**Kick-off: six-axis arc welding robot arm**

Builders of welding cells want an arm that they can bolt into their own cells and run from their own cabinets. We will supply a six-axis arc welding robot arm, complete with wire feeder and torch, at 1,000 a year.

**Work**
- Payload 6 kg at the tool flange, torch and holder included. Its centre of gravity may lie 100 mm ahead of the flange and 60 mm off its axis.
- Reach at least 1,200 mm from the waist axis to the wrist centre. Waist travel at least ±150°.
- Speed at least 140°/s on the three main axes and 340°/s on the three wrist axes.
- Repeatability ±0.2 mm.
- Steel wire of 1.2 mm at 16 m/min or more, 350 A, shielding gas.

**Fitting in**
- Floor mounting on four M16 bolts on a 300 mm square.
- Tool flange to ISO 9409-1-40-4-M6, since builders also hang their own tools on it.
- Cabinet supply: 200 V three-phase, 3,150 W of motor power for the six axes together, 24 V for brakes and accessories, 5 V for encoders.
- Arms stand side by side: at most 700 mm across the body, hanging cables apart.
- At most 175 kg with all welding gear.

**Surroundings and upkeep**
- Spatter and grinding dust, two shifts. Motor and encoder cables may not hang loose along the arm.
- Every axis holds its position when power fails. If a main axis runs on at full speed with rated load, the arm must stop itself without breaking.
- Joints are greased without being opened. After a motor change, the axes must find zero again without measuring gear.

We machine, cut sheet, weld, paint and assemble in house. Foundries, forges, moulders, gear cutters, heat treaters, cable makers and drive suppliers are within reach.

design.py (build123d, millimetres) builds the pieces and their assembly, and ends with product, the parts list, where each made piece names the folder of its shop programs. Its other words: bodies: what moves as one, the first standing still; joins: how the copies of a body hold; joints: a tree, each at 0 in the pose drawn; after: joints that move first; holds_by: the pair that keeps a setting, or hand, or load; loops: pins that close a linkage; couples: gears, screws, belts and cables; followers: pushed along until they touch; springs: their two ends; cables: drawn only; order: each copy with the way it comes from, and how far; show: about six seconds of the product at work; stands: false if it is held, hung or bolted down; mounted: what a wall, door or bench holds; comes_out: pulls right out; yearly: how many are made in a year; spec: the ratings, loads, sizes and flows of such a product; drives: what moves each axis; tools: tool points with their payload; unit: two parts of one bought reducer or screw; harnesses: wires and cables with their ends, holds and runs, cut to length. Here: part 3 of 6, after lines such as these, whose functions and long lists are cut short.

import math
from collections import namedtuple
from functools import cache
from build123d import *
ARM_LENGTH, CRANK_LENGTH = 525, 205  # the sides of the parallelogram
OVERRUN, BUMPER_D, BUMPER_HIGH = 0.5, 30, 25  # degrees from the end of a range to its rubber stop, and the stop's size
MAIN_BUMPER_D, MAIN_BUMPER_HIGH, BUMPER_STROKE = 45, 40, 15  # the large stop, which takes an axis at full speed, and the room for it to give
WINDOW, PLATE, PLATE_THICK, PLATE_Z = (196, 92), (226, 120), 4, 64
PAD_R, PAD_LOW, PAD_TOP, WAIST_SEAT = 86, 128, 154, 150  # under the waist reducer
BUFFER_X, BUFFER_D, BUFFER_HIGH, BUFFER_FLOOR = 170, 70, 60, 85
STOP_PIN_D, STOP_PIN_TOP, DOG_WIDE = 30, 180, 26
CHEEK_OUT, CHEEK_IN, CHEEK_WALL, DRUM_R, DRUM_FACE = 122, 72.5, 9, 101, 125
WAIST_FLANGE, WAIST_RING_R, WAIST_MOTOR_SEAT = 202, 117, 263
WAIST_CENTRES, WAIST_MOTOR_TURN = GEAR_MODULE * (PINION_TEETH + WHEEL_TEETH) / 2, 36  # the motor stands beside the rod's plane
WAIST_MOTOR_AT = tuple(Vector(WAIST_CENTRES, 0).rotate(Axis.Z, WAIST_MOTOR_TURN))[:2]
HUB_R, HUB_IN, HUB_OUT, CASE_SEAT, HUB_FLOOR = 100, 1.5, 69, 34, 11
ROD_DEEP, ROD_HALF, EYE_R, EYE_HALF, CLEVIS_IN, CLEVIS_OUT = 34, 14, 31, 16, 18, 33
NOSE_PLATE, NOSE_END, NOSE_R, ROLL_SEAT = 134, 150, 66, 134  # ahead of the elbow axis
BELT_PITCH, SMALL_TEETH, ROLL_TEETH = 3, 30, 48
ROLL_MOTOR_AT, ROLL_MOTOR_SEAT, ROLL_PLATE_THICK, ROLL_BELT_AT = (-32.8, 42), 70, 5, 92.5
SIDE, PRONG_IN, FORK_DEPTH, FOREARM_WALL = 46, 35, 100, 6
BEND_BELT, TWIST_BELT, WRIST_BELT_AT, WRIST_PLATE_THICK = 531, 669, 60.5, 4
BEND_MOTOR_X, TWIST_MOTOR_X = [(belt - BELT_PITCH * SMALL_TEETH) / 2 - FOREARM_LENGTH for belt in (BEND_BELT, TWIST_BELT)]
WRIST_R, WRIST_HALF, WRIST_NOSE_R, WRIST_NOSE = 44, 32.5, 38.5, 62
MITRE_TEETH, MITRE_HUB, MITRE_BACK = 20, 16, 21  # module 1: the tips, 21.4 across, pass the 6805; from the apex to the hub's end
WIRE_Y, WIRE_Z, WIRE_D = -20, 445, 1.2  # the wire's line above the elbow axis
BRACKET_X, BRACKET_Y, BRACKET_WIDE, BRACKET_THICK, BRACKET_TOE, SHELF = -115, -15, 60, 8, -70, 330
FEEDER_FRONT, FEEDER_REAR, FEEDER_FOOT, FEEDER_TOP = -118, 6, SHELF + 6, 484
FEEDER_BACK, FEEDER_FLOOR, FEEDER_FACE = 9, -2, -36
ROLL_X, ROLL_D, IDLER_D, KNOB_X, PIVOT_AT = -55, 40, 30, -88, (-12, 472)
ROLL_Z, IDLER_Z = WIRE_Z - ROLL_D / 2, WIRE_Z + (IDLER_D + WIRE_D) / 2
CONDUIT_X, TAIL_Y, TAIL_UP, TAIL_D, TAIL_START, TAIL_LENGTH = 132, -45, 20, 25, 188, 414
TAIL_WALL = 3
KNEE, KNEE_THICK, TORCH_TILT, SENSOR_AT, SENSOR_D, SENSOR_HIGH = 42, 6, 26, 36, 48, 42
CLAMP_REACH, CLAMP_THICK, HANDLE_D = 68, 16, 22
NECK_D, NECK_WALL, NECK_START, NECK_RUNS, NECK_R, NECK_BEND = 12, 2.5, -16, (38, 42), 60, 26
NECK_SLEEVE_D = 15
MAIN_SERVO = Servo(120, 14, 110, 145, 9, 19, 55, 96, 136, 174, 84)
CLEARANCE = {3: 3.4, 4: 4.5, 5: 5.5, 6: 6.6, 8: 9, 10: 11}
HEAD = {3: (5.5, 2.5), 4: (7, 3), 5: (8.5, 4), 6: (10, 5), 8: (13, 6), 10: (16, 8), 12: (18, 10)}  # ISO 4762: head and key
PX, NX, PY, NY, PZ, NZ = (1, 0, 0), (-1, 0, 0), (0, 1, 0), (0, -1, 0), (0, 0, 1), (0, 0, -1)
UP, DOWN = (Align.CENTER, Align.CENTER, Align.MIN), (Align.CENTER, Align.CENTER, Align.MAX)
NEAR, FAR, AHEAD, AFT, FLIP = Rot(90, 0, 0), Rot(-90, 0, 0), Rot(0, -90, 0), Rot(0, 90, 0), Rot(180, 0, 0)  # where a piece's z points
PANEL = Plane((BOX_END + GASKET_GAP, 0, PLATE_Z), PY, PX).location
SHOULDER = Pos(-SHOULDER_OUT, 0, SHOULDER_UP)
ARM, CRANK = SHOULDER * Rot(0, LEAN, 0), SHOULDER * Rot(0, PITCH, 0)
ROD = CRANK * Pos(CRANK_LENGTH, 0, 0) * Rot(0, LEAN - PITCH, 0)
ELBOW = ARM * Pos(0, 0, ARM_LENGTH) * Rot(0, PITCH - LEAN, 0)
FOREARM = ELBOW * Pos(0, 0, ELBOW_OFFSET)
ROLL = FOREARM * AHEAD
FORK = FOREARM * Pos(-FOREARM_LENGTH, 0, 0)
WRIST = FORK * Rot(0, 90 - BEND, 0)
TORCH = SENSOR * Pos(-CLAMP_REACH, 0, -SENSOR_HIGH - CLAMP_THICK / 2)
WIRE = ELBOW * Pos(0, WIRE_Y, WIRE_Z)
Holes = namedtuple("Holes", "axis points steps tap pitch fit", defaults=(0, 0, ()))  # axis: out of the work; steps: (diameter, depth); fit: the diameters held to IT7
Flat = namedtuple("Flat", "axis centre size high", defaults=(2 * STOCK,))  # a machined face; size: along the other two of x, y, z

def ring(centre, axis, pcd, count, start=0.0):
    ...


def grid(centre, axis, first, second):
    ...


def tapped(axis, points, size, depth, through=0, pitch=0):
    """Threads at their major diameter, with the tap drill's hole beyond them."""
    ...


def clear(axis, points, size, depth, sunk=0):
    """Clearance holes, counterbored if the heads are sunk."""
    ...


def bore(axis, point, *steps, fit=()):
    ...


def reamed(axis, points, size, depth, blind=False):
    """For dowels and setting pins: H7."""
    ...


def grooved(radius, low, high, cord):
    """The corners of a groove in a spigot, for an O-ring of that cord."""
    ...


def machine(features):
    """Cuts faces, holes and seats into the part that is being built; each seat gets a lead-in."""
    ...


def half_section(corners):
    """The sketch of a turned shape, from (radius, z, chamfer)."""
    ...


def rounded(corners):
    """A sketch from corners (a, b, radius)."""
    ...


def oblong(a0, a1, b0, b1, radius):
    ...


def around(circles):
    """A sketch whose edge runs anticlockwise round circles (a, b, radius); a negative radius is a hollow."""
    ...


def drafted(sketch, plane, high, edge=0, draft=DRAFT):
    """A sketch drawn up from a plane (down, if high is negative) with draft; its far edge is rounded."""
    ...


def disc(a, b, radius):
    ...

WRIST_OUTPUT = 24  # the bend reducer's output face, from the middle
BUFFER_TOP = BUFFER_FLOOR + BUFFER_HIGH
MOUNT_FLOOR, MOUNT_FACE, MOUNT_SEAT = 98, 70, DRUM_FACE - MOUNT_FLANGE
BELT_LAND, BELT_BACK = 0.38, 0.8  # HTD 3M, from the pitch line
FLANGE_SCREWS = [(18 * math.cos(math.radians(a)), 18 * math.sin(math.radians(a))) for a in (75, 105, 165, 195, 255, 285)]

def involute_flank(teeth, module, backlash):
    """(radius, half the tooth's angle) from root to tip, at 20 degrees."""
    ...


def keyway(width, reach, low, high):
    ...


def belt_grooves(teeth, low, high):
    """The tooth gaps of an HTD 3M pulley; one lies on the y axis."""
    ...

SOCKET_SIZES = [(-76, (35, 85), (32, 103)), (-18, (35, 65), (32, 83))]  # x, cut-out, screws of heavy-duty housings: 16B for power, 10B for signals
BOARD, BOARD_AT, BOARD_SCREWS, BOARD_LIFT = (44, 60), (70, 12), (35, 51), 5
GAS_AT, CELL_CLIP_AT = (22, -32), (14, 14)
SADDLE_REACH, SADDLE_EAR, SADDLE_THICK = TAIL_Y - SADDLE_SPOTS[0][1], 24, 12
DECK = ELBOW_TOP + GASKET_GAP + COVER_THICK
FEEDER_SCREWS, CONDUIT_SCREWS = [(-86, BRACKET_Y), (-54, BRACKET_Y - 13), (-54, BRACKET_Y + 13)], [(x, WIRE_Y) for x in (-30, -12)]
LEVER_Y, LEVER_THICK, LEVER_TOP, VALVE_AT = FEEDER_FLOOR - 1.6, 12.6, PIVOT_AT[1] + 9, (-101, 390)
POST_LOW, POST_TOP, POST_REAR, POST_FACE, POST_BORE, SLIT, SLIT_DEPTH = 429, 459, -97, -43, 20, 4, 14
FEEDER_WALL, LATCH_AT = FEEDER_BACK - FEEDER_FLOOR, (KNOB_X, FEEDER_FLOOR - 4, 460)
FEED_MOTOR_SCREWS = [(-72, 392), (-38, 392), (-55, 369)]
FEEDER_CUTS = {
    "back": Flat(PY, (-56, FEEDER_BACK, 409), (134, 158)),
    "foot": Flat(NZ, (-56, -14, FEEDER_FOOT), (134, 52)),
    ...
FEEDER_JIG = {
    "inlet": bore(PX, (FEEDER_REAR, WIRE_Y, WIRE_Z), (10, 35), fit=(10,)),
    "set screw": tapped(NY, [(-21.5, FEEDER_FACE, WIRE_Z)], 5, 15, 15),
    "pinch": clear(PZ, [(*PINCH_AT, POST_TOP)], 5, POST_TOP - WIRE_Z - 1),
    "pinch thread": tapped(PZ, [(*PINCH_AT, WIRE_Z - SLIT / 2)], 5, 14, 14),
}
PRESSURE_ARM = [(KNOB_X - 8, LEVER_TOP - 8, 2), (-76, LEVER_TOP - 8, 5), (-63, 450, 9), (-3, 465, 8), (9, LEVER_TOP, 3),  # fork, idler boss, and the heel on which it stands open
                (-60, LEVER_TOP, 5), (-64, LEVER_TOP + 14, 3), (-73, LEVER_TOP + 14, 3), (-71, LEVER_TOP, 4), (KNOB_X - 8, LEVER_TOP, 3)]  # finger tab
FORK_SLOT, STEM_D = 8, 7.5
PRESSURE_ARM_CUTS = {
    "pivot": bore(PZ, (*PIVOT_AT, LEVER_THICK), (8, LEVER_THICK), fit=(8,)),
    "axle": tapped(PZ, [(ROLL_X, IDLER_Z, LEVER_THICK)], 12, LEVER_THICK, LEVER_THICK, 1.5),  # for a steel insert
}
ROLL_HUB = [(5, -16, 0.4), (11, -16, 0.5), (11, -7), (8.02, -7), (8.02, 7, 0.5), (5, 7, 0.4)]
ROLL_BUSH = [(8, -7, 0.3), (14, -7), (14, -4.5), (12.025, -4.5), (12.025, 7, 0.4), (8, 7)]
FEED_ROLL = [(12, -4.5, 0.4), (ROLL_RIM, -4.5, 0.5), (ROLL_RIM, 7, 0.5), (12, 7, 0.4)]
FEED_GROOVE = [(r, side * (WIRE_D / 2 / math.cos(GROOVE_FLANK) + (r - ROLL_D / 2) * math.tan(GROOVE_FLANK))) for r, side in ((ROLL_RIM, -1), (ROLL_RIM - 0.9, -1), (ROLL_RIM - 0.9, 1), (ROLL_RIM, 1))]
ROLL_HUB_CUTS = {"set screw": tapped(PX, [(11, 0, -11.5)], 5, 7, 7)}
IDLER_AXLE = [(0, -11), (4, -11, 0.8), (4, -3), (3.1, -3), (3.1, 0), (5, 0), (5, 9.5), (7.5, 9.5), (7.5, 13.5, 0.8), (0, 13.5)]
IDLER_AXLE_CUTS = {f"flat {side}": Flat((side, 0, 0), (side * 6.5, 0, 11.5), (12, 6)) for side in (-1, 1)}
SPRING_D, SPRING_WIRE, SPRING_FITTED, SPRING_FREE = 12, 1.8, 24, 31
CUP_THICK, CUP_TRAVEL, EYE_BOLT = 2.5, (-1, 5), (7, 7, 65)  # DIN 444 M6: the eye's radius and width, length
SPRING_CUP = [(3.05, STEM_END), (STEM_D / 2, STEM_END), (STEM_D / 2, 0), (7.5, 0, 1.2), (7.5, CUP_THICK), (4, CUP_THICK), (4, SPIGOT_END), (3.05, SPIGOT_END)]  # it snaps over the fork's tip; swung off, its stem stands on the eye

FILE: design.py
TENSION_KNOB = [(7, -12), (10, -12, 0.5), (10, 46, 2), (0, 46), (0, 0), (7, 0)]
TENSION_KNOB_CUTS = {"thread": tapped(NZ, [(0, 0, 0)], 6, 21)}
INLET_GUIDE = [(1, -38), (2, -38), (4.97, -29), (4.97, 0), (7, 0), (7, 18, 2), (2.25, 18), (2.25, -23), (1, -23.75)]
HEAD_BACK, HEAD_FRONT, CAP_FRONT, SOCKET_FACE = 3, 23, 25.5, 38  # ahead of the feeder
# The torch connector is the maker's own: a flat contact face, a pilot and a key pin. Gas and the sensor's pair pass beside it.
PILOT_D, PILOT_LENGTH, PLUG_KEY_X, PLUG_KEY_D = 12, 13, -10.5, 4
TORCH_SOCKET = [(2.55, -34), (3.4, -34), (3.9, -31), (3.9, -21),
                (7.02, -21, 0.8), (7.02, HEAD_BACK), (18, HEAD_BACK), (18, HEAD_FRONT), (17.03, HEAD_FRONT), (17.03, CAP_FRONT), (15.2, CAP_FRONT), (15.2, 28.5), (16.5, 28.5), (16.5, SOCKET_FACE, 1.3),  # M33 x 2 for the union nut
                (PILOT_D / 2, SOCKET_FACE, 0.5), *[(r, SOCKET_FACE - PILOT_LENGTH - 1) for r in (PILOT_D / 2, 2.55)]]
LUG_AT = (0, -15, (HEAD_BACK + HEAD_FRONT) / 2)
TORCH_SOCKET_CUTS = {"lug seat": Flat(NY, LUG_AT, (24, HEAD_FRONT - HEAD_BACK + 1))}
TORCH_SOCKET_JIG = {
    "lug": tapped(NY, [LUG_AT], 8, 13, 16),
    "guide tube": tapped(PX, [(18, 0, LUG_AT[2])], 5, 16, 16),
    "key": bore(PZ, (PLUG_KEY_X, 0, SOCKET_FACE), (PLUG_KEY_D + 0.2, 9)),
}
GUIDE_END = SOCKET_FACE - PILOT_LENGTH - 0.5
GUIDE_TUBE = [(1, -51.7), (1.5, -52), (1.5, -52.2), (1.9, -52.2), (2.5, -47), (2.5, GUIDE_END, 0.3), (1, GUIDE_END)]  # a wearing part, 5 x 2: it leads the wire from the rolls to the liner
SOCKET_SLEEVE = [(7, -24), (POST_BORE / 2, -24, 0.8), (POST_BORE / 2, 0), (20.5, 0, 0.5), (20.5, HEAD_BACK), (7, HEAD_BACK, 0.4)]
CAP_RIM, CAP_WALL, CAP_MOUTH = [(0, 0, 21.2), (-62, -22, 11), (0, -21, 14)], 3, -55  # round the socket's head, the lug and its screw
TERMINAL_CAP_CUTS = {"collar": bore(NZ, (0, 0, HEAD_FRONT), (34, CAP_FRONT - HEAD_FRONT))}
BUSH_FLANGE = 5
INSULATING_BUSH = [(3.1, -7.5), (4.4, -7.5, 0.3), (4.4, 0), (9, 0), (9, BUSH_FLANGE, 0.5), (3.1, BUSH_FLANGE)]
CONDUIT_COUPLING = [(2.5, -25), (8, -25, 1.5), (8, -4), (6.6, -4), (6.6, 0), (12, 0), (12, 34), (9, 38), (9, 56, 1), (5, 56), (5, 22), (2.5, 20.5)]
CONDUIT_COUPLING_CUTS = {"grip": tapped(PY, [(0, 12, 29)], 3, 8, 8)}


@cache
def feeder_casting():
    parting, front, low = Plane.XZ.offset(-FEEDER_BACK - 2), FEEDER_FRONT - 3, FEEDER_FOOT - 3
    high = FEEDER_BACK + 2 - FEEDER_FACE
    with BuildPart() as casting:
        add(drafted(rounded([(front, low, 4), (FEEDER_REAR, low, 4), (FEEDER_REAR, FEEDER_TOP, 14), (-40, FEEDER_TOP, 20), (-75, LATCH_AT[2] + 8, 20), (POST_REAR - 3, LATCH_AT[2] + 8, 6), (front, POST_TOP + 1, 6)]), parting, FEEDER_BACK + 2 - FEEDER_FLOOR))
        add(drafted(oblong(front + 0.5, FEEDER_REAR - 0.5, low + 0.5, FEEDER_FOOT + 22, 5), parting, high, 2))  # foot
        add(drafted(oblong(front + 0.5, POST_REAR, POST_LOW, POST_TOP + 0.9, 4), parting, FEEDER_BACK + 2 - POST_FACE, 2))  # outlet post
        add(drafted(oblong(POST_REAR - 4, KNOB_X + 7, LATCH_AT[2] - 7, LATCH_AT[2] + 7, 5), parting, FEEDER_BACK + 2 - LATCH_AT[1]))  # under the eye bolt
        add(drafted(oblong(-28, FEEDER_REAR - 0.5, 434, 455, 6), parting, high, 2))  # inlet post
    return casting.part


def clamp_slit():
    return Plane.XZ.offset(-POST_FACE) * oblong(FEEDER_FRONT - 8, POST_REAR + 4, WIRE_Z - SLIT / 2, WIRE_Z + SLIT / 2, 1.9)


def make_feeder_body():
    with BuildPart() as feeder:
        add(feeder_casting())
        extrude(clamp_slit(), SLIT_DEPTH, dir=PY, mode=Mode.SUBTRACT)
        machine(FEEDER_CUTS | FEEDER_JIG)
    return feeder.part


INSULATOR = (FEEDER_FRONT + 10, FEEDER_REAR, FEEDER_FACE - 4, FEEDER_BACK + 4, 4)
INSULATOR_CUTS = {"screws": clear(PZ, [(x, y, FEEDER_FOOT - SHELF) for x, y in FEEDER_SCREWS], 6, FEEDER_FOOT - SHELF)}


def make_feeder_insulator():
    with BuildPart() as plate:
        extrude(oblong(*INSULATOR), FEEDER_FOOT - SHELF)
        machine(INSULATOR_CUTS)
    return plate.part


def make_insulating_bush():
    with BuildPart() as bush:
        revolve(half_section(INSULATING_BUSH), Axis.Z)
    return bush.part


def fork_slot():
    return Plane.XZ.offset(-LEVER_TOP) * oblong(KNOB_X - 16, KNOB_X + FORK_SLOT / 2, (LEVER_THICK - FORK_SLOT) / 2, (LEVER_THICK + FORK_SLOT) / 2, 3.5)


def make_pressure_arm():
    with BuildPart() as arm:
        extrude(rounded(PRESSURE_ARM), LEVER_THICK, dir=PZ)
        extrude(fork_slot(), 9, dir=NY, mode=Mode.SUBTRACT)
        machine(PRESSURE_ARM_CUTS)
    return arm.part


def make_roll_hub():
    with BuildPart() as hub:
        revolve(half_section(ROLL_HUB), Axis.Z)
        machine(ROLL_HUB_CUTS)
    return hub.part


def make_roll_bush():
    with BuildPart() as bush:
        revolve(half_section(ROLL_BUSH), Axis.Z)
    return bush.part


def make_feed_roll():
    with BuildPart() as roll:
        revolve(half_section(FEED_ROLL[:2] + FEED_GROOVE + FEED_ROLL[2:]), Axis.Z)
    return roll.part


def make_spring_cup():
    with BuildPart() as cup:
        revolve(half_section(SPRING_CUP), Axis.Z)
    return cup.part


def make_idler_axle():
    with BuildPart() as axle:
        revolve(half_section(IDLER_AXLE), Axis.Z)
        machine(IDLER_AXLE_CUTS)
    return axle.part


def make_pressure_spring():
    with BuildPart() as spring:
        Cylinder(SPRING_D / 2, SPRING_FITTED, align=UP)
        Hole(SPRING_D / 2 - SPRING_WIRE)
    return spring.part


def make_tension_knob():
    with BuildPart() as knob:
        revolve(half_section(TENSION_KNOB), Axis.Z)
        machine(TENSION_KNOB_CUTS)
    return knob.part


def make_inlet_guide():
    with BuildPart() as guide:
        revolve(half_section(INLET_GUIDE), Axis.Z)
    return guide.part


def make_torch_socket():
    with BuildPart() as socket:
        revolve(half_section(TORCH_SOCKET), Axis.Z)
        machine(TORCH_SOCKET_CUTS | TORCH_SOCKET_JIG)
    return socket.part


def make_guide_tube():
    with BuildPart() as tube:
        revolve(half_section(GUIDE_TUBE), Axis.Z)
    return tube.part


def make_socket_sleeve():
    with BuildPart() as liner:
        revolve(half_section(SOCKET_SLEEVE), Axis.Z)
    return liner.part


def cap_outline():
    return (around(CAP_RIM) & oblong(CAP_MOUTH, 40, -50, 40, 1)).face()


def cap_pocket():
    return around([(x, y, r - CAP_WALL) for x, y, r in CAP_RIM])


def make_terminal_cap():
    with BuildPart() as cap:
        extrude(Plane.XY.offset(HEAD_BACK) * cap_outline(), CAP_FRONT - HEAD_BACK, dir=PZ)
        extrude(Plane.XY.offset(HEAD_BACK) * cap_pocket(), HEAD_FRONT - HEAD_BACK, dir=PZ, mode=Mode.SUBTRACT)
        machine(TERMINAL_CAP_CUTS)
    return cap.part


def make_conduit_coupling():
    with BuildPart() as coupling:
        revolve(half_section(CONDUIT_COUPLING), Axis.Z)
        machine(CONDUIT_COUPLING_CUTS)
    return coupling.part


# ================================================================ tail: a boom that holds the welding lead clear of the rod
BOOM_END = [(TAIL_D / 2 + 0.1, -20, 0.5), (17, -20), (23, -6), (23, 16), (20, 24), (12, 30), (0, 30), (0, 0), (TAIL_D / 2 + 0.1, 0)]
BOOM_CLIP_AT = (0, 19, 12)
BOOM_END_CUTS = {"clip seat": Flat(PY, BOOM_CLIP_AT, (40, 70)), "clip": tapped(PY, [BOOM_CLIP_AT], 6, 12),
                 "set screw": tapped(PY, [(*BOOM_CLIP_AT[:2], -8)], 5, 7, 7)}  # it starts square on the clip's seat
SADDLE_CUTS = {"screws": clear(PY, grid((0, SADDLE_EAR, SADDLE_THICK / 2), PY, 2 * SADDLE_REACH, 0), 6, SADDLE_EAR)}


def make_cable_boom():
    with BuildPart() as tube:
        Cylinder(TAIL_D / 2, TAIL_LENGTH, align=UP)
        Hole(TAIL_D / 2 - TAIL_WALL)
    return tube.part


def make_boom_end():
    with BuildPart() as knob:
        revolve(half_section(BOOM_END), Axis.Z)
        machine(BOOM_END_CUTS)
    return knob.part


def make_bar_saddle():
    r, half = TAIL_D / 2, SADDLE_REACH + 7
    with BuildPart() as saddle:
        with BuildSketch():
            add(disc(0, TAIL_UP, r + 5) & oblong(-half, half, r, 2 * half, 1))
            add(oblong(-half, half, 0, SADDLE_EAR, 2))
            add(disc(0, TAIL_UP, r), mode=Mode.SUBTRACT)
            add(oblong(-half - 2, 0, 14, 17, 1), mode=Mode.SUBTRACT)
        extrude(amount=SADDLE_THICK)
        machine(SADDLE_CUTS)
    return saddle.part


# ================================================================ torch
CLAMP_HALF, CLAMP_GAP, CLAMP_CAP, CLAMP_SCREWS = 22, 0.5, 16, 33
KEY_PIN_X = 15.5  # a pin in the clamp enters a slot in the handle's collar
CLAMP_CUTS = {
    "sensor": clear(NZ, ring((CLAMP_REACH, 0, -CLAMP_THICK / 2), NZ, 28, 4, 45), 5, CLAMP_THICK, 6),
    "dowels": reamed(NZ, ring((CLAMP_REACH, 0, -CLAMP_THICK / 2), NZ, 28, 2, 90), 4, CLAMP_THICK),
    "key pin": reamed(PZ, [(KEY_PIN_X, 0, CLAMP_THICK / 2)], 4, 7, blind=True),
}
FLANGE_SPIGOT = [(0, -KNEE_THICK), (5.015, -KNEE_THICK, 0.4), (5.015, 0), (12.49, 0), (12.49, 5, 0.8), (0, 5)]
CLAMP_JIG = {"cap": tapped(NX, grid((CLAMP_GAP, 0, 0), NX, CLAMP_SCREWS, 0), 5, 11)}
CLAMP_CAP_JIG = {"screws": clear(NX, grid((-CLAMP_CAP, 0, 0), NX, CLAMP_SCREWS, 0), 5, CLAMP_CAP)}
HANDLE_TOP, BODY_TOP, BODY_END = 60, 72, -30
TORCH_BODY = [(NECK_D / 2 + 0.05, BODY_END, 0.4), (9, BODY_END, 0.5), (9, -24), (8.02, -24), (8.02, 12), (8, 14), (8, HANDLE_TOP), (7.2, HANDLE_TOP), (7.2, HANDLE_TOP + 2), (8, HANDLE_TOP + 2), (8, BODY_TOP, 0.7),
              (4, BODY_TOP), (4, NECK_START), (NECK_D / 2 + 0.05, NECK_START)]
TORCH_HANDLE = [(8, -24, 0.4), (9.1, -24), (9.1, -35), (HANDLE_D / 2, -35, 1), (HANDLE_D / 2, -12), (13, -12, 0.5), (13, -CLAMP_THICK / 2 - 0.05), (HANDLE_D / 2, -CLAMP_THICK / 2 - 0.05),  # a shoulder on each side of the clamp
                (HANDLE_D / 2, CLAMP_THICK / 2), (19.5, CLAMP_THICK / 2, 0.3), (19.5, 13, 0.5), (HANDLE_D / 2, 13), (HANDLE_D / 2, HANDLE_TOP, 1), (8, HANDLE_TOP, 0.5)]
TIP_SEAT = 27
TIP_HOLDER = [(NECK_D / 2 + 0.05, -7, 0.3), (7.8, -7, 0.6), (7.8, 2), (5.2, 2), (5.2, 4), (6, 4), (6, 14, 0.8), (4.8, 14), (4.8, TIP_SEAT, 0.5), (2.5, TIP_SEAT), (2.5, 0), (NECK_D / 2 + 0.05, 0)]
TIP_HOLDER_CUTS = {"tip": tapped(PZ, [(0, 0, TIP_SEAT)], 6, 10, 10)}
GAS_HOLES = {f"gas {k}": bore(axis, Vector(axis) * 4.8 + Vector(0, 0, 16.5), (2, 9.6)) for k, axis in enumerate((PX, PY))}
CONTACT_TIP = [(0.7, -7.32), (1.5, -7.8), (1.5, -8), (3, -8, 0.7), (3, -2), (2.3, -2), (2.3, 0), (4, 0), (4, 16), (2.2, 24), (0.7, 24)]
CONTACT_TIP_CUTS = {f"flat {side}": Flat((side, 0, 0), (side * 3.5, 0, 6), (8, 6)) for side in (-1, 1)}  # for a spanner of 7
NOZZLE_INSULATOR = [(7.9, -11), (9.5, -11), (10.5, -7), (10.5, 5), (8.3, 5), (8.3, 7), (9, 7), (9, 16, 0.6), (6, 16), (6, 2), (7.9, 2)]  # its skirt laps over the neck's sleeve
NOZZLE_INSULATOR_CUTS = {"thread": tapped(PZ, [(0, 0, 16)], 12, 14, 14, 1)}
GAS_NOZZLE = [(8.5, 5), (10.5, 5), (10.5, 34), (9.2, 52), (8, 52), (8, 46), (8.5, 34)]
GAS_NOZZLE_CUTS = {"thread": tapped(NZ, [(0, 0, 5)], 18, 13, 13, 1)}
LINER_D, LINER_BORE = 3.5, 1.6


def clamp_outline(cap):
    """The torch clamp, or its cap, seen along the torch."""
    half = CLAMP_HALF
    end = CLAMP_REACH + half
    side = [(-CLAMP_CAP, -half, 2), (-CLAMP_GAP, -half)] if cap else [(CLAMP_GAP, -half), (18, -half, 4), (28, -13, 8), (44, -13, 8), (54, -half, 10), (end, -half, 20)]
    return (rounded(side + [(x, -y, *r) for x, y, *r in side[::-1]]) - disc(0, 0, HANDLE_D / 2)).face()


def make_torch_clamp():
    with BuildPart() as clamp:
        extrude(clamp_outline(cap=False), CLAMP_THICK / 2, both=True)
        machine(CLAMP_CUTS | CLAMP_JIG)
    return clamp.part


def make_clamp_cap():
    with BuildPart() as cap:
        extrude(clamp_outline(cap=True), CLAMP_THICK / 2, both=True)
        machine(CLAMP_CAP_JIG)
    return cap.part


def make_flange_spigot():
    with BuildPart() as spigot:
        revolve(half_section(FLANGE_SPIGOT), Axis.Z)
    return spigot.part


def make_torch_body():
    with BuildPart() as torch:
        revolve(half_section(TORCH_BODY), Axis.Z)
    return torch.part


def key_slot():
    return Plane.YZ.offset(KEY_PIN_X - 2.2) * oblong(-2.01, 2.01, 3, 18, 1.9)


def make_torch_handle():
    with BuildPart() as handle:
        revolve(half_section(TORCH_HANDLE), Axis.Z)
        extrude(key_slot(), 8, dir=PX, mode=Mode.SUBTRACT)
    return handle.part


def swan_neck(outside, inside, top, beyond):
    """A tube along the torch's line, from that height to so far beyond the neck's end."""
    turn = math.radians(NECK_BEND)
    leg = NECK_R * math.tan(turn / 2)
    knee, last = NECK_START - NECK_RUNS[0] - leg, NECK_RUNS[1] + leg + beyond
    with BuildPart() as tube:
        with BuildLine(Plane.XZ):
            FilletPolyline((0, top), (0, knee), (last * math.sin(turn), knee - last * math.cos(turn)), radius=NECK_R)
        with BuildSketch(Plane.XY.offset(top)):
            Circle(outside / 2)
            Circle(inside / 2, mode=Mode.SUBTRACT)
        sweep()
    return tube.part


def make_torch_neck():
    return swan_neck(NECK_D, NECK_D - 2 * NECK_WALL, NECK_START, 0)


def make_neck_sleeve():
    return swan_neck(NECK_SLEEVE_D, NECK_D, BODY_END, TIP_HOLDER[0][1])


def make_neck_liner():
    return swan_neck(LINER_D, LINER_BORE, HANDLE_TOP + 40, TIP_SEAT - 8)


def make_tip_holder():
    with BuildPart() as holder:
        revolve(half_section(TIP_HOLDER), Axis.Z)
        machine(TIP_HOLDER_CUTS | GAS_HOLES)
    return holder.part


def make_contact_tip():
    with BuildPart() as tip:
        revolve(half_section(CONTACT_TIP), Axis.Z)
        machine(CONTACT_TIP_CUTS)
    return tip.part


def make_nozzle_insulator():
    with BuildPart() as insulator:
        revolve(half_section(NOZZLE_INSULATOR), Axis.Z)
    return insulator.part


def make_gas_nozzle():
    with BuildPart() as nozzle:
        revolve(half_section(GAS_NOZZLE), Axis.Z)
        machine(GAS_NOZZLE_CUTS)
    return nozzle.part


# ================================================================ bought units
def make_round_unit(profile, holes=None):
    """A bought part that is round: its half section, and its holes and flats."""
    with BuildPart() as unit:
        revolve(half_section(profile), Axis.Z)
        machine(holes or {})
    return unit.part


def sleeve(bore_d, outside, low, high):
    return [(bore_d / 2, low), (outside / 2, low), (outside / 2, high), (bore_d / 2, high)]

def octagon(flats, corners):
    a, b = flats / 2, corners / math.sqrt(2) - flats / 2
    return rounded([(a, -b, 3), (a, b, 3), (b, a, 3), (-b, a, 3), (-a, b, 3), (-a, -b, 3), (-b, -a, 3), (b, -a, 3)])


# Servo motors: the flange's face is z = 0, the shaft points to -z.
KEY = (6, 25)  # DIN 6885 A: width and length


def servo_socket(servo, encoder, hand=1):
    """The mouth of a motor's power or encoder socket, and the way it faces."""
    z = (servo.brake + (servo.length if encoder else servo.stator)) / 2
    if servo.frame > 60:  # these stand in the open, and have sealed round sockets
        return ((servo.cap / 2 if encoder else 0.43 * servo.frame) + 8, 0, z), PX
    return (servo.frame / 2 - 3, 12 * hand, z), (0, hand, 0)


def socket_boss(servo, encoder):
    mouth, out = servo_socket(servo, encoder)
    with Locations(Plane(mouth, PZ, out)):
        Cylinder(9 if encoder else 11, 12, align=DOWN) if servo.frame > 60 else Box(15, 10, 24, align=DOWN)


def make_servo_stator(servo):
    body, band = servo.pcd - 1.7 * servo.hole, servo.stator / 5
    with BuildPart() as stator:
        extrude(octagon(servo.frame, servo.pcd + 2.2 * servo.hole), servo.flange)
        for low, high, under in ((servo.flange, servo.flange + band, 0), (servo.flange + band, servo.stator - band, 3), (servo.stator - band, servo.stator, 0)):  # shield, stack, shield
            extrude(Plane.XY.offset(low) * octagon(servo.frame - 1 - under, body - under), high - low)
        Cylinder(servo.pilot / 2 - 0.01, 3, align=DOWN)
        with PolarLocations(servo.pcd / 2, 4, 45):
            Hole(servo.hole / 2)
        with Locations((0, 0, servo.flange + 4)):
            Cylinder(servo.frame / 4 + 0.5, servo.stator, align=UP, mode=Mode.SUBTRACT)
        Hole(servo.shaft / 2 + 0.05)
    return stator.part


def make_servo_rotor(servo):
    with BuildPart() as rotor:
        r, drum = servo.shaft / 2, servo.frame / 4
        revolve(half_section([(0, -servo.reach), (r, -servo.reach, 0.5), (r, servo.flange + 4.5), (drum, servo.flange + 4.5), (drum, servo.stator - 0.5), (r, servo.stator - 0.5),
                              (r, servo.brake - 6), (drum, servo.brake - 6), (drum, servo.brake - 3), (r, servo.brake - 3),  # brake disc
                              (r, servo.brake + 8), (drum, servo.brake + 8), (drum, servo.brake + 9), (0, servo.brake + 9)]), Axis.Z)  # code disc
        if servo.shaft > 12:
            with Locations(key_place(servo)):
                add(make_shaft_key(), mode=Mode.SUBTRACT)
        else:
            machine({"flat": Flat(PX, (r - 0.5, 0, -servo.reach / 2 - 2), (10, servo.reach - 4))})
        machine(SHAFT_END if servo is MAIN_SERVO else {})
    return rotor.part


def make_servo_brake(servo):
    with BuildPart() as brake:
        extrude(Plane.XY.offset(servo.stator) * octagon(0.86 * servo.frame, 0.9 * servo.frame), servo.brake - servo.stator)
        chamfer(brake.faces().sort_by(Axis.Z)[-1].edges(), 2)
        socket_boss(servo, encoder=False)
        with Locations((0, 0, servo.brake)):
            Hole(servo.frame / 4 + 1, 6.3)
            Hole(servo.shaft / 2 + 0.05)
    return brake.part


def make_servo_encoder(servo):
    with BuildPart() as cap:
        add(drafted(oblong(-servo.cap / 2, servo.cap / 2, -servo.cap / 2, servo.cap / 2, 0.42 * servo.cap), Plane.XY.offset(servo.brake), servo.length - servo.brake, servo.cap / 9))
        socket_boss(servo, encoder=True)
        with Locations((0, 0, servo.brake)):
            Cylinder(servo.frame / 4 + 2, servo.length - servo.brake - 5, align=UP, mode=Mode.SUBTRACT)
    return cap.part


def key_place(servo):
    return Pos(servo.shaft / 2 - 3.5, 0, 3 + KEY[1] / 2 - servo.reach) * AFT


def make_shaft_key():
    with BuildPart() as key:
        with BuildSketch():
            SlotOverall(KEY[1], KEY[0])
        extrude(amount=KEY[0])
    return key.part


SHAFT_END = {"end": tapped(NZ, [(0, 0, -MAIN_SERVO.reach)], 6, 14)}

# Reducers
WAIST_CARRIER = [(26, 150), (74.96, 150, 0.8), (74.96, 170), (81, 170), (81, 200), (75, 200), (75, 216), (32, 216), (32, 174.5), (26, 174.5)]
WAIST_CARRIER_HOLES = {"base": tapped(NZ, ring((0, 0, WAIST_SEAT), NZ, 120, 8), 10, 18)}
WAIST_O_RING = (75, 3)  # in a groove of the base: bore, cord
WAIST_CASE = [(75.1, 156), (91, 156, 1), (91, 176), (111, 176, 1), (111, WAIST_FLANGE, 1), (90.95, WAIST_FLANGE), *grooved(90.95, 207, 211, 3), (90.95, 218, 1), (45.1, 218), (45.1, 216.2), (75.1, 216.2), (75.1, 200.1), (81.1, 200.1), (81.1, 169.9), (75.1, 169.9)]
WAIST_CASE_HOLES = {"turret": clear(NZ, ring((0, 0, 176), NZ, 204, 8, WAIST_MOTOR_TURN + 22.5), 10, 26)}
WAIST_INPUT = [(27, 174.6), (31.9, 174.6), (31.9, 216.5), (44.99, 216.5), (44.99, 224, 0.5), (27, 224)]
WAIST_INPUT_HOLES = {"wheel": tapped(PZ, ring((0, 0, 224), PZ, 76, 8), 5, 7.5, 7.5)}
MAIN_CARRIER = [(20, 14), (52, 14), (52, 26), (60, 26), (60, 56), (56, 56), (56, MOUNT_FACE, 0.8), (29, MOUNT_FACE, 1), (29, 60), (20, 60)]
MAIN_CARRIER_HOLES = {"mount": tapped(PZ, ring((0, 0, MOUNT_FACE), PZ, 84, 8, 22.5), 10, 19), "dowels": reamed(PZ, ring((0, 0, MOUNT_FACE), PZ, 80, 2, 90), 10, 11)}
MAIN_CASE = [(52.1, 13.5), (12, 13.5), (12, 20), (6.5, 20), (6.5, 13.5), (0, 13.5), (0, 11.5), (60, 11.5), (60, 22), (66.48, 22, 1), *grooved(66.48, 26, 30, 3), (66.48, CASE_SEAT), (79.5, CASE_SEAT, 0.5), (79.5, 58, 0.5), (66.5, 58), (66.5, 68, 1), (56.1, 68), (56.1, 56.1), (60.1, 56.1), (60.1, 25.9), (52.1, 25.9)]
MAIN_CASE_HOLES = {"hub": clear(PZ, ring((0, 0, 58), PZ, 147, 16, 11.25), 6, 24),
                   **{f"grease {side}": bore((0, side, 0), (0, side * 60, 17), (8, 9)) for side in (-1, 1)}}  # its back is open to the hub
MAIN_INPUT = [(3.3, 21), (10, 21, 0.5), (10, 38), (15, 43), (15, 116, 1), (9.5, 116, 0.5), (9.5, 70), (3.3, 70)]
ROLL_CASE = [(17.95, -27.5), (44.99, -27.5, 0.8), (44.99, 0), (57.5, 0), (57.5, 9), (45, 9), (45, 16, 0.8), (38.45, 16), (38.45, 2), (17.95, 2)]
ROLL_CASE_HOLES = {"nose": clear(PZ, ring((0, 0, 9), PZ, 102, 12), 4, 9)}
ROLL_OUTPUT = [(17.95, 2.3), (37.99, 2.3), (37.99, 21, 0.3), (17.95, 21)]
ROLL_OUTPUT_HOLES = {"sleeve": tapped(PZ, ring((0, 0, 21), PZ, 57, 12), 4, 9)}
ROLL_INPUT = [(14.5, -33.5), (20.99, -33.5), (20.99, -27.9), (17.5, -27.9), (17.5, 20.5), (14.5, 20.5)]
ROLL_INPUT_HOLES = {"pulley": tapped(NZ, ring((0, 0, -33.5), NZ, 35.5, 6), 3, 4.5, 4.5)}
FLAT_CASE = [(38, 0), (30.99, 0), (30.99, 18, 0.8), (23.6, 18), (23.6, 15.1), (26.1, 15.1), (26.1, 7.9), (16, 7.9), (16, 0)]
BEND_CASE = [(4.1, -9), (15, -9, 0.5), (15, -5), (38, -5, 0.5), *FLAT_CASE, (9.5, 0), (9.5, -7), (7.5, -7), (7.5, -7.5), (4.1, -7.5)]
BEND_BEARINGS = (-7, 8.5)  # one on each side of the wave generator: they take the belt's pull
TWIST_CASE = [(4.1, -2), (11.5, -2), (11.5, -9), (19.99, -9, 0.5), (19.99, -6), (38, -6, 0.5), *FLAT_CASE, (4.1, 0)]
FLAT_CASE_HOLES = {"flange": clear(PZ, ring((0, 0, 0), PZ, 69, 8, 22.5), 3, 6)}
FLAT_OUTPUT = [(0, 8), (26, 8), (26, 15), (23.49, 15), (23.49, 20, 0.3), (0, 20)]
BEND_OUTPUT = [(0, 15), (7.5, 15), (7.5, 14.5), (9.5, 14.5), (9.5, 8), *FLAT_OUTPUT[1:4], (23.49, SIDE - WRIST_OUTPUT, 0.3), (0, SIDE - WRIST_OUTPUT)]
BEND_OUTPUT_HOLES = {"wrist": tapped(PZ, ring((0, 0, SIDE - WRIST_OUTPUT), PZ, 26, 8), 4, 7)}
TWIST_OUTPUT_HOLES = {"flange": tapped(PZ, [(x, y, 20) for x, y in FLANGE_SCREWS], 3, 6)}
FLAT_INPUT = [(0, -19), (3.995, -19, 0.4), (3.995, 0.2), (15.7, 0.2), (15.7, 7.6), (0, 7.6)]
BEND_INPUT = [*FLAT_INPUT[:-1], (3.995, 7.6), (3.995, 14.5), (0, 14.5)]
FLAT_INPUT_FLAT = {"flat": Flat(PX, (3.5, 0, -11.5), (8, 15))}


def make_input_gear():
    with BuildPart() as gear:
        revolve(half_section(MAIN_INPUT), Axis.Z)
        keyway(KEY[0], 12.3, 70, 116)
    return gear.part


BEARINGS = {"6805": (25, 37, 7), "6004": (20, 42, 12), "6800": (10, 19, 5), "6900": (10, 22, 6), "6200": (10, 30, 9), "6810": (50, 65, 7), "698": (8, 19, 6)}
TAPER_CUP = [(19.5, 0), (23.5, 0, 0.5), (23.5, 11.5), (22, 11.5)]
TAPER_CONE = [(12.5, 0), (15.5, 0), (15.5, 1), (19.65, 1), (22.05, 12), (17, 13.5), (17, 15), (12.5, 15, 0.5)]


def make_bearing_ring(number, outer):
    inside, outside, wide = BEARINGS[number]
    race = inside + 0.32 * (outside - inside)
    balls = lambda r: [(r, 0.3 * wide), (r + 1, wide / 2), (r, 0.7 * wide)]  # they go with the inner ring
    section = sleeve(race + 0.5, outside, 0, wide) if outer else sleeve(inside, race, 0, wide)
    return make_round_unit(section + balls(race / 2 + 0.25)[::-1] if outer else section[:2] + balls(race / 2) + section[2:])


def make_lip_seal(shaft, outside, wide):
    r, big = shaft / 2, outside / 2
    return make_round_unit([(r + 1, 0), (big, 0), (big, wide, 0.5), (big - 1.5, wide), (big - 1.5, 1.5), (r + 2.5, 1.5), (r + 2.5, wide - 1), (r, wide - 1), (r, wide - 2.5)])


def make_thin_seal(shaft, outside, wide):
    r, big = shaft / 2, outside / 2
    return make_round_unit([(r + 0.6, 0), (big, 0), (big, wide, 0.3), (big - 1, wide), (big - 1, 1), (r + 1.4, 1), (r + 0.8, wide - 0.8), (r, wide - 0.8), (r, wide - 1.5)])


def make_o_ring(inside, cord):
    with BuildPart() as seal:
        Torus((inside + cord) / 2, cord / 2)
    return seal.part


def make_cable_bush(hole, inside, wall):
    r = hole / 2
    return make_round_unit([(inside / 2, -8), (r - 3, -wall - 2), (r, -wall - 2), (r + 1, -wall), (r + 0.25, -wall), (r + 0.25, 0), (r + 3, 0), (r + 3, 3, 1), (inside / 2, 3, 1)])


def make_small_pulley(shaft, wide):
    """30 teeth; the belt's middle is z = 0. The wide one has a hub below, the narrow one its set screw among the teeth."""
    rim, face = SMALL_TEETH * BELT_PITCH / math.tau - BELT_LAND, wide / 2 + 0.5
    hub = [(shaft / 2, -face - 7), (10, -face - 7), (10, -face - 1)] if wide > 6 else [(shaft / 2, -face - 1)]
    with BuildPart() as pulley:
        revolve(half_section([*hub, (16, -face - 1), (16, -face), (rim, -face), (rim, face), (16, face), (16, face + 1), (shaft / 2, face + 1)]), Axis.Z)
        belt_grooves(SMALL_TEETH, -face, face)
        machine(pulley_thread(wide))
    return pulley.part


def pulley_thread(wide):
    return {"set screw": tapped(PX, [(10, 0, -wide / 2 - 4.5)], 4, 7, 7) if wide > 6 else tapped(PX, [(14, 0, 0)], 3, 11, 11)}


def make_belt(first, second, centres, wide):
    """Round pulleys of so many teeth, at the origin and at x = centres."""
    radii = [teeth * BELT_PITCH / math.tau for teeth in (first, second)]
    loop = lambda out: around([(0, 0, radii[0] + out), (centres, 0, radii[1] + out)])
    line = loop(0).outer_wire()
    count, inside = round(line.length / BELT_PITCH), []
    for k in range(count):
        for along, depth in ((-0.95, 0), (-0.45, 1.05), (0.45, 1.05), (0.95, 0)):
            share = (k + along / BELT_PITCH) / count % 1
            inside.append(line @ share + Vector(PZ).cross(line % share) * (BELT_LAND + depth))
    with BuildPart() as belt:
        extrude(Face(loop(BELT_BACK).outer_wire(), [Wire.make_polygon(inside)]), wide / 2, both=True)
    return belt.part


MITRE_THREAD = {"set screw": tapped(PX, [(MITRE_HUB / 2, 0, 17.5)], 3, 5, 5)}


def make_mitre_gear():
    """The apex is the origin, the hub points to +z."""
    cone, slant = MITRE_TEETH / math.sqrt(2), math.sqrt(0.5)
    flank = involute_flank(MITRE_TEETH / slant, 1, 0.1)
    heel = Plane((cone * slant, 0, cone * slant), (1, 0, -1), (1, 0, 1))
    side = [(r * math.cos(a) - cone, r * math.sin(a)) for r, a in flank]
    corners = [heel.from_local_coords(p) for p in [(-1.6, side[0][1]), *side, *[(u, -v) for u, v in side[::-1]], (-1.6, -side[0][1])]]
    root = ((cone - 1.25) * slant, (cone + 1.25) * slant)
    with BuildPart() as gear:
        revolve(half_section([(4, 0.69 * root[1]), (0.69 * root[0], 0.69 * root[1]), (1.01 * root[0], 1.01 * root[1]), (MITRE_HUB / 2, root[1] + 1.4), (MITRE_HUB / 2, MITRE_BACK), (4, MITRE_BACK)]), Axis.Z)
        with PolarLocations(0, MITRE_TEETH):
            add(Solid.make_loft([Wire.make_polygon([p * share for p in corners]) for share in (0.7, 1)], ruled=True))
        machine(MITRE_THREAD)
    return gear.part


FEED_MOTOR_HOLES = {"feeder": tapped(NZ, [(x - ROLL_X, ROLL_Z - z, 0) for x, z in FEED_MOTOR_SCREWS], 5, 12)}
FEED_SHAFT = [(0, -37), (4.99, -37, 0.5), (4.99, 8), (14, 8), (14, 18), (0, 18)]
FEED_SHAFT_FLAT = {"flat": Flat(PX, (4.5, 0, -24), (10, 26))}


def make_feed_motor():
    with BuildPart() as motor:
        add(drafted(around([(0, 0, 36), (0, 40, 32)]), Plane.XY, 30, 3))  # gear case
        add(drafted(disc(0, 14, 60), Plane.XY.offset(28), 32, 9))  # disc-rotor motor
        add(drafted(disc(0, 14, 24), Plane.XY.offset(59), 15, 4))
        Cylinder(11.99, 4, align=DOWN)
        revolve(half_section([(0, -4), (5.05, -4), (5.05, 7.8), (14.3, 7.8), (14.3, 18.2), (0, 18.2)]), Axis.Z, mode=Mode.SUBTRACT)
        with Locations((-60, 14, 40)):
            Box(14, 16, 14)
        machine(FEED_MOTOR_HOLES)
    return motor.part


VALVE_PORTS = [(-19, -14, 8), (-19, -8, 20)]  # in and out


def make_gas_valve():
    with BuildPart() as valve:
        extrude(oblong(-11, 11, -31, 31, 4), 2)
        extrude(oblong(-13, 13, -20, -2, 2), 26)
        with Locations(Pos(0, -2, 14) * FAR):  # coil
            Cylinder(12, 22, align=UP)
        with Locations(*[Pos(port) * AFT for port in VALVE_PORTS]):  # push-in fittings
            Cylinder(4.5, 7, align=UP)
            Cylinder(1.5, 20, align=UP, mode=Mode.SUBTRACT)
        with GridLocations(0, 52, 1, 2):
            Hole(CLEARANCE[4] / 2)
    return valve.part


SOCKET_FLANGE = 4.5
POWER_CONTACTS = [(-10, 3, 3, 10, 14.6, 2.6), (-3, 4, 3, 7, 14.6, 1.3), (22, 6, 2, 5, 8, 1.3), (22, 5, 1, 5, 1, 1.3)]
SIGNAL_CONTACTS = [(0, 6, 7, 5, 8, 1.3)]


def make_socket_housing(cutout, pitch):
    half, foot = cutout[1] / 2, pitch[1] / 2 + 5
    with BuildPart() as housing:
        extrude(oblong(-21.5, 21.5, -foot, foot, 4), SOCKET_FLANGE)
        extrude(oblong(-21, 21, -half - 4, half + 4, 5), 28)
        with Locations(*[Pos(0, side * (half - 10), 16) * AFT for side in (-1, 1)]):  # pegs for the hood's levers
            Cylinder(3, 50)
        extrude(Plane.XY.offset(-1) * oblong(-17, 17, 0.5 - half, half - 0.5, 2), 30, mode=Mode.SUBTRACT)
        with GridLocations(*pitch, 2, 2):
            Hole(CLEARANCE[4] / 2)
    return housing.part


def make_socket_insert(cutout, contacts):
    """Contacts: fields of (y, columns, rows, pitch across, pitch along, radius)."""
    half = cutout[1] / 2 - 0.5
    with BuildPart() as insert:
        extrude(Plane.XY.offset(-12) * oblong(-17, 17, -half, half, 2), 34)
        for y, columns, rows, wide, long, radius in contacts:
            with Locations((0, y, 22)), GridLocations(wide, long, columns, rows):
                Hole(radius, 8)
    return insert.part


def make_p_clip(inside, wide, reach, screw):
    """The screw stands at the origin, the loop lies along x at y = reach."""
    with BuildPart() as clip:
        with BuildSketch(Plane.YZ):
            with Locations((reach, inside / 2 + 1.5)):
                Circle(inside / 2 + 1.5)
            Polygon((-screw - 1, 0), (reach, 0), (reach, 2), (-screw - 1, 2), align=None)
            with Locations((reach, inside / 2 + 1.5)):
                Circle(inside / 2, mode=Mode.SUBTRACT)
        extrude(amount=wide / 2, both=True)
        Hole(CLEARANCE[screw] / 2)
    return clip.part


SENSOR_BODY = [(0, 0), (0, -SENSOR_HIGH), (19, -SENSOR_HIGH, 1), (19, -37), (22, -35), (19.5, -32), (23, -29), (20.5, -26), (SENSOR_D / 2, -24), (SENSOR_D / 2, 0, 1.5)]
SENSOR_HOLES = {
    "bracket": tapped(PZ, ring((0, 0, 0), PZ, 38, 4, 45), 6, 12),
    "clamp": tapped(NZ, ring((0, 0, -SENSOR_HIGH), NZ, 28, 4, 45), 5, 10),
    "bracket dowels": reamed(PZ, ring((0, 0, 0), PZ, 38, 2, 90), 4, 7),
    "clamp dowels": reamed(NZ, ring((0, 0, -SENSOR_HIGH), NZ, 28, 2, 90), 4, 7),
}
PLUG_LENGTH, SUPPORT_LENGTH, CABLE_END_LENGTH = 70, 120, 138
SUPPORT_BEAD = [(9, 0), (9, 6), (10, 6), (10, 10), (2, 10)]
TORCH_PLUG = [(2, -4), (1, -4), (1, 3 - PILOT_LENGTH), (2.2, -PILOT_LENGTH), (PILOT_D / 2 - 0.03, -PILOT_LENGTH, 1), (PILOT_D / 2 - 0.03, 0),  # the liner's nipple has a funnel
              (15, 0), (15, 4), (13, 4), (13, 8.5), (17, 8.5), (17, 48), (14, PLUG_LENGTH), *[(r, PLUG_LENGTH + z) for r, z in SUPPORT_BEAD]]
PLUG_NUT = [(16.5, -12), (19, -12, 0.5), (19, 8, 1.5), (13.1, 8), (13.1, 4), (16.5, 4)]
CABLE_SUPPORT = [*SUPPORT_BEAD[::-1], (13, 0), (12, 70), (9, SUPPORT_LENGTH), (2, SUPPORT_LENGTH)]
CABLE_END = [(3.3, 0), (7.4, 0), (7.4, 3), (6.2, 3), (6.2, 7), (11, 7), (11, 58), (8.8, CABLE_END_LENGTH), (3.3, CABLE_END_LENGTH), (3.3, 32), (0.8, 32), (0.8, 28), (3.3, 28)]
CABLE_END_HOLES = {"gas": Holes(PZ, ring((0, 0, 32), PZ, 4.8, 4), [(1.6, 4)])}  # round the seat of the neck liner
CABLE_NUT = [(8, -11.5), (11, -11.5, 0.5), (11, 6.5, 0.5), (6.3, 6.5), (6.3, 3), (8, 3)]
PLUG_SOCKET, END_SOCKET = (-22, 0, 22), (0, 16, 16)  # the mouths of the sensor pair's M8 sockets
BUFFER = sleeve(STOP_PIN_D - 0.3, BUFFER_D + 0.3, BUFFER_FLOOR, BUFFER_TOP)
BUMPER = [(0, -13), (4, -13, 0.8), (4, 0), (BUMPER_D / 2, 0), (BUMPER_D / 2, BUMPER_HIGH, 1), (0, BUMPER_HIGH)]
MAIN_BUMPER = [*BUMPER[:3], (MAIN_BUMPER_D / 2, 0), (MAIN_BUMPER_D / 2, MAIN_BUMPER_HIGH, 1), (0, MAIN_BUMPER_HIGH)]
COVER_PLUG = [(0, -3), (7.6, -3), (8.4, -2), (8, -2), (8, 0), (11, 0), (11, 1.5, 0.6), (0, 1.5)]
TUBE_PLUG = [(0, -3), (TAIL_D / 2, -3, 1.5), (TAIL_D / 2, 0), (9.55, 0), (9.55, 12, 1), (7.5, 12), (7.5, 0), (0, 0)]
PANEL_SOCKET = [(0, -14), (10, -14, 1), (10, 0), (12.5, 0), (12.5, 4, 0.5), (8.5, 4), (8.5, 16), (0, 16)]
V_RING = [(57, 152), (60, 152), (64, 149.3), (65.3, 149.7), (61.5, 153.5), (65.5, 153.5), (65.5, 159), (57, 159)]
LATCH_SCREW = [(0, -9.5), (2.5, -9.5, 0.5), (2.5, -2), (1.9, -2), (1.9, 0), (2.98, 0), (2.98, 8), (5, 8), (5, 12.5, 0.5), (0, 12.5)]
PIVOT_SCREW = [(0, -11), (3, -11, 0.6), (3, -2.6), (2.3, -2.6), (2.3, 0), (3.98, 0), (3.98, 16), (6.5, 16), (6.5, 21.5, 0.6), (0, 21.5)]
GAS_UNION = [(2, -22), (6, -22), (6, -8), (7, -7), (7, 0), (9.5, 0), (9.5, 6), (6, 6), (6, 16, 1), (2, 16)]
GREASE_PIPE = [(2, -7), (4, -7, 0.5), (4, 1), (5, 1), (5, 38), (7, 38), (7, 51, 0.5), (4.5, 51), (4.5, 40), (2, 40)]
GREASE_PIPE_HOLES = {"plug": tapped(PZ, [(0, 0, 51)], 10, 10, 11, 1)}
END_CAP = [(0, 0), (23.6, 0, 0.5), (23.6, 4), (22, 4), (22, 1.2), (0, 1.2)]


def make_torch_cable_plug():
    with BuildPart() as fitting:
        revolve(half_section(TORCH_PLUG), Axis.Z)
        with Locations((PLUG_KEY_X, 0, 0)):
            Cylinder(PLUG_KEY_D / 2, 7, align=DOWN)
        with Locations(Pos(PLUG_SOCKET) * AHEAD):
            Cylinder(3.7, 7, align=DOWN)
    return fitting.part


def make_torch_cable_end():
    with BuildPart() as fitting:
        revolve(half_section(CABLE_END), Axis.Z)
        with Locations(Pos(END_SOCKET) * FAR):
            Cylinder(3.7, 7, align=DOWN)
        machine(CABLE_END_HOLES)
    return fitting.part


def make_tension_stud():
    radius, wide, long = EYE_BOLT
    with BuildPart() as bolt:
        Cylinder(3, long, align=UP)
        with Locations(NEAR):
            Cylinder(radius, wide)
            Hole(3)
    return bolt.part


@cache
def make_screw(kind, size, length):
    head, key = HEAD[size]
    shank = [(0, -length), (size / 2, -length, 0.12 * size), (size / 2, 0)]
    top, key, crown = {"Cap screw": (size, key, [(head / 2, 0), (head / 2, size, 0.1 * size)]),
                       "Button screw": (0.55 * size, key - 0.5, [(0.95 * size, 0), (0.95 * size, 0.08 * size), (0.8 * size, 0.3 * size), (0.4 * size, 0.55 * size)]),
                       "Set screw": (0, size / 2, [])}[kind]
    with BuildPart() as screw:
        revolve(half_section(shank + crown + [(0, top)]), Axis.Z)
        with BuildSketch(Plane.XY.offset(top)):
            RegularPolygon(key / 2, 6, major_radius=False)
        extrude(amount=-0.5 * size, mode=Mode.SUBTRACT)
    return screw.part


DIAMOND_LAND, DIAMOND_FLANK, DIAMOND_PLAY = 0.2, 30, 0.04  # share of the diameter, degrees, mm: the head enters a hole that is 0.1 off along x
DIAMOND_GRIP = {"r6": 0.02, "m6": 0}  # of the ground shank: r6 in the castings; m6 in the shock sensor, as its round dowels, which go in by light taps


def make_dowel(size, length):
    return make_round_unit([(0, 0), (size / 2, 0, size / 10), (size / 2, length, size / 10), (0, length)])


def make_diamond_dowel(size, length, head, fit):
    """A round shank, and a head that bears only on two lands, along y."""
    r, tip, shank, land = (size + DIAMOND_GRIP[fit]) / 2, (size - DIAMOND_PLAY) / 2, length - head, DIAMOND_LAND * size / 2
    waist = land + r * math.tan(math.radians(DIAMOND_FLANK))
    with BuildPart() as pin:
        revolve(half_section([(0, 0), (r, 0, size / 10), (r, shank), (tip, shank), (tip, length, size / 10), (0, length)]), Axis.Z)
        with BuildSketch(Plane.XY.offset(shank)):
            Circle(size)
            Polygon((waist, 0), (land, r), (-land, r), (-waist, 0), (-land, -r), (land, -r), align=None, mode=Mode.SUBTRACT)
        extrude(amount=head, mode=Mode.SUBTRACT)
    return pin.part


def make_grease_plug(size=10, length=8):
    return make_screw("Set screw", size, length)


def make_circlip(groove):
    r = groove[0] / 2
    with BuildPart() as clip:
        with BuildSketch():
            Circle(r)
            with Locations((0.8, 0)):
                Circle(r - 3.5, mode=Mode.SUBTRACT)
            with Locations((r - 2, 0)):
                Rectangle(10, 8, mode=Mode.SUBTRACT)
        extrude(amount=1.75)
    return clip.part


def make_nut(size, flats, high):
    r, big = size / 2, flats / 2 + 2
    with BuildPart() as nut:
        with BuildSketch():
            RegularPolygon(flats / 2, 6, major_radius=False)
        extrude(amount=high)
        revolve(half_section([(r, 0), (big, 0, 2.1), (big, high, 2.1), (r, high)]), Axis.Z, mode=Mode.INTERSECT)
    return nut.part


def make_lock_nut():
    with BuildPart() as nut:  # DIN 985 M12
        add(make_nut(12, 19, 8))
        revolve(half_section([(6, 4), (9, 4), (9, 12, 1.2), (6, 12)]), Axis.Z)
    return nut.part


# ================================================================ places
SIDES = (NEAR, FAR)
MOUNTS = [SHOULDER * side for side in SIDES]
HUBS = [ARM * NEAR, CRANK * FAR]
MAIN_MOTORS = [mount * Pos(0, 0, DRUM_FACE) for mount in MOUNTS]
WAIST_MOTOR = Pos(*WAIST_MOTOR_AT, WAIST_MOTOR_SEAT) * Rot(0, 0, 90)
PINION = WAIST_MOTOR * Pos(0, 0, -WAIST_MOTOR_SEAT)
ROLL_UNIT = ROLL * Pos(0, 0, ROLL_SEAT)
ROLL_PLATE_PLACE = ROLL * Pos(0, 0, ROLL_MOTOR_SEAT)
ROLL_MOTOR = ROLL_PLATE_PLACE * Pos(*ROLL_MOTOR_AT) * FLIP * Rot(0, 0, 90)
WRIST_MOTORS = [FOREARM * Pos(BEND_MOTOR_X, -SIDE, 0) * FAR * Rot(0, 0, -90), FOREARM * Pos(TWIST_MOTOR_X, SIDE, 0) * NEAR * Rot(0, 0, 90)]
WRIST_PLATES = [FOREARM * Pos(x, 0, 0) * side * Pos(0, 0, SIDE) for x, side in zip((BEND_MOTOR_X, TWIST_MOTOR_X), SIDES)]
SIDE_COVERS = [FOREARM * side * Pos(0, 0, SIDE) for side in SIDES]
CROSS, TWIST = WRIST * FAR, WRIST * FLIP * Rot(0, 0, 180 / MITRE_TEETH)
FLAT_UNITS = [FORK * Pos(0, -SIDE, 0) * FAR, WRIST * FLIP * Pos(0, 0, WRIST_NOSE + 6)]
ROLL_MOTOR_PULLEY = ROLL_MOTOR * FLIP * Pos(0, 0, ROLL_BELT_AT - ROLL_MOTOR_SEAT)
WRIST_PULLEYS = [motor * FLIP * Pos(0, 0, WRIST_BELT_AT - SIDE) for motor in WRIST_MOTORS] + [shaft * Pos(0, 0, WRIST_BELT_AT) for shaft in (FORK * NEAR, CROSS)]
ROD_ENDS = [ROD * FAR, ROD * Pos(0, 0, ARM_LENGTH) * FAR]
LINK_PINS = [end * Pos(0, 0, -head) for end, head in zip(ROD_ENDS, (CLEVIS_IN, CLEVIS_OUT))]
SOCKETS = [PANEL * Pos(x, 0, PLATE_THICK) for x, *_ in SOCKET_SIZES]
BOARD_PLACE = PANEL * Pos(*BOARD_AT, -BOARD_LIFT) * FLIP
CELL_CLIP = PANEL * Pos(*CELL_CLIP_AT) * FLIP * Rot(0, 0, -90)
FEED_MOTOR = ELBOW * Pos(ROLL_X, FEEDER_BACK, ROLL_Z) * FAR
FEED_ROLL_PLACE = ELBOW * Pos(ROLL_X, WIRE_Y, ROLL_Z) * NEAR
IDLER = ELBOW * Pos(ROLL_X, LEVER_Y - LEVER_THICK, IDLER_Z) * NEAR
PIVOT = ELBOW * Pos(PIVOT_AT[0], FEEDER_FLOOR, PIVOT_AT[1]) * NEAR
CUP_SEAT = ELBOW * Pos(KNOB_X, LEVER_Y - LEVER_THICK / 2, LEVER_TOP)
SPRING_SEAT, LATCH = CUP_SEAT * Pos(0, 0, CUP_THICK), CUP_SEAT * Pos(0, 0, LATCH_AT[2] - LEVER_TOP)
VALVE = ELBOW * Pos(VALVE_AT[0], FEEDER_FLOOR, VALVE_AT[1]) * NEAR
OUTLET = WIRE * Pos(FEEDER_FRONT, 0, 0) * AHEAD
TORCH_PLUG_PLACE, CABLE_END_PLACE = OUTLET * Pos(0, 0, SOCKET_FACE), TORCH * Pos(0, 0, BODY_TOP)
COUPLING = WIRE * Pos(CONDUIT_X + BRACKET_THICK / 2, 0, 0) * AFT
TAIL = ELBOW * Pos(TAIL_START, TAIL_Y, DECK + TAIL_UP) * AFT
TAIL_END = TAIL * Pos(0, 0, TAIL_LENGTH)
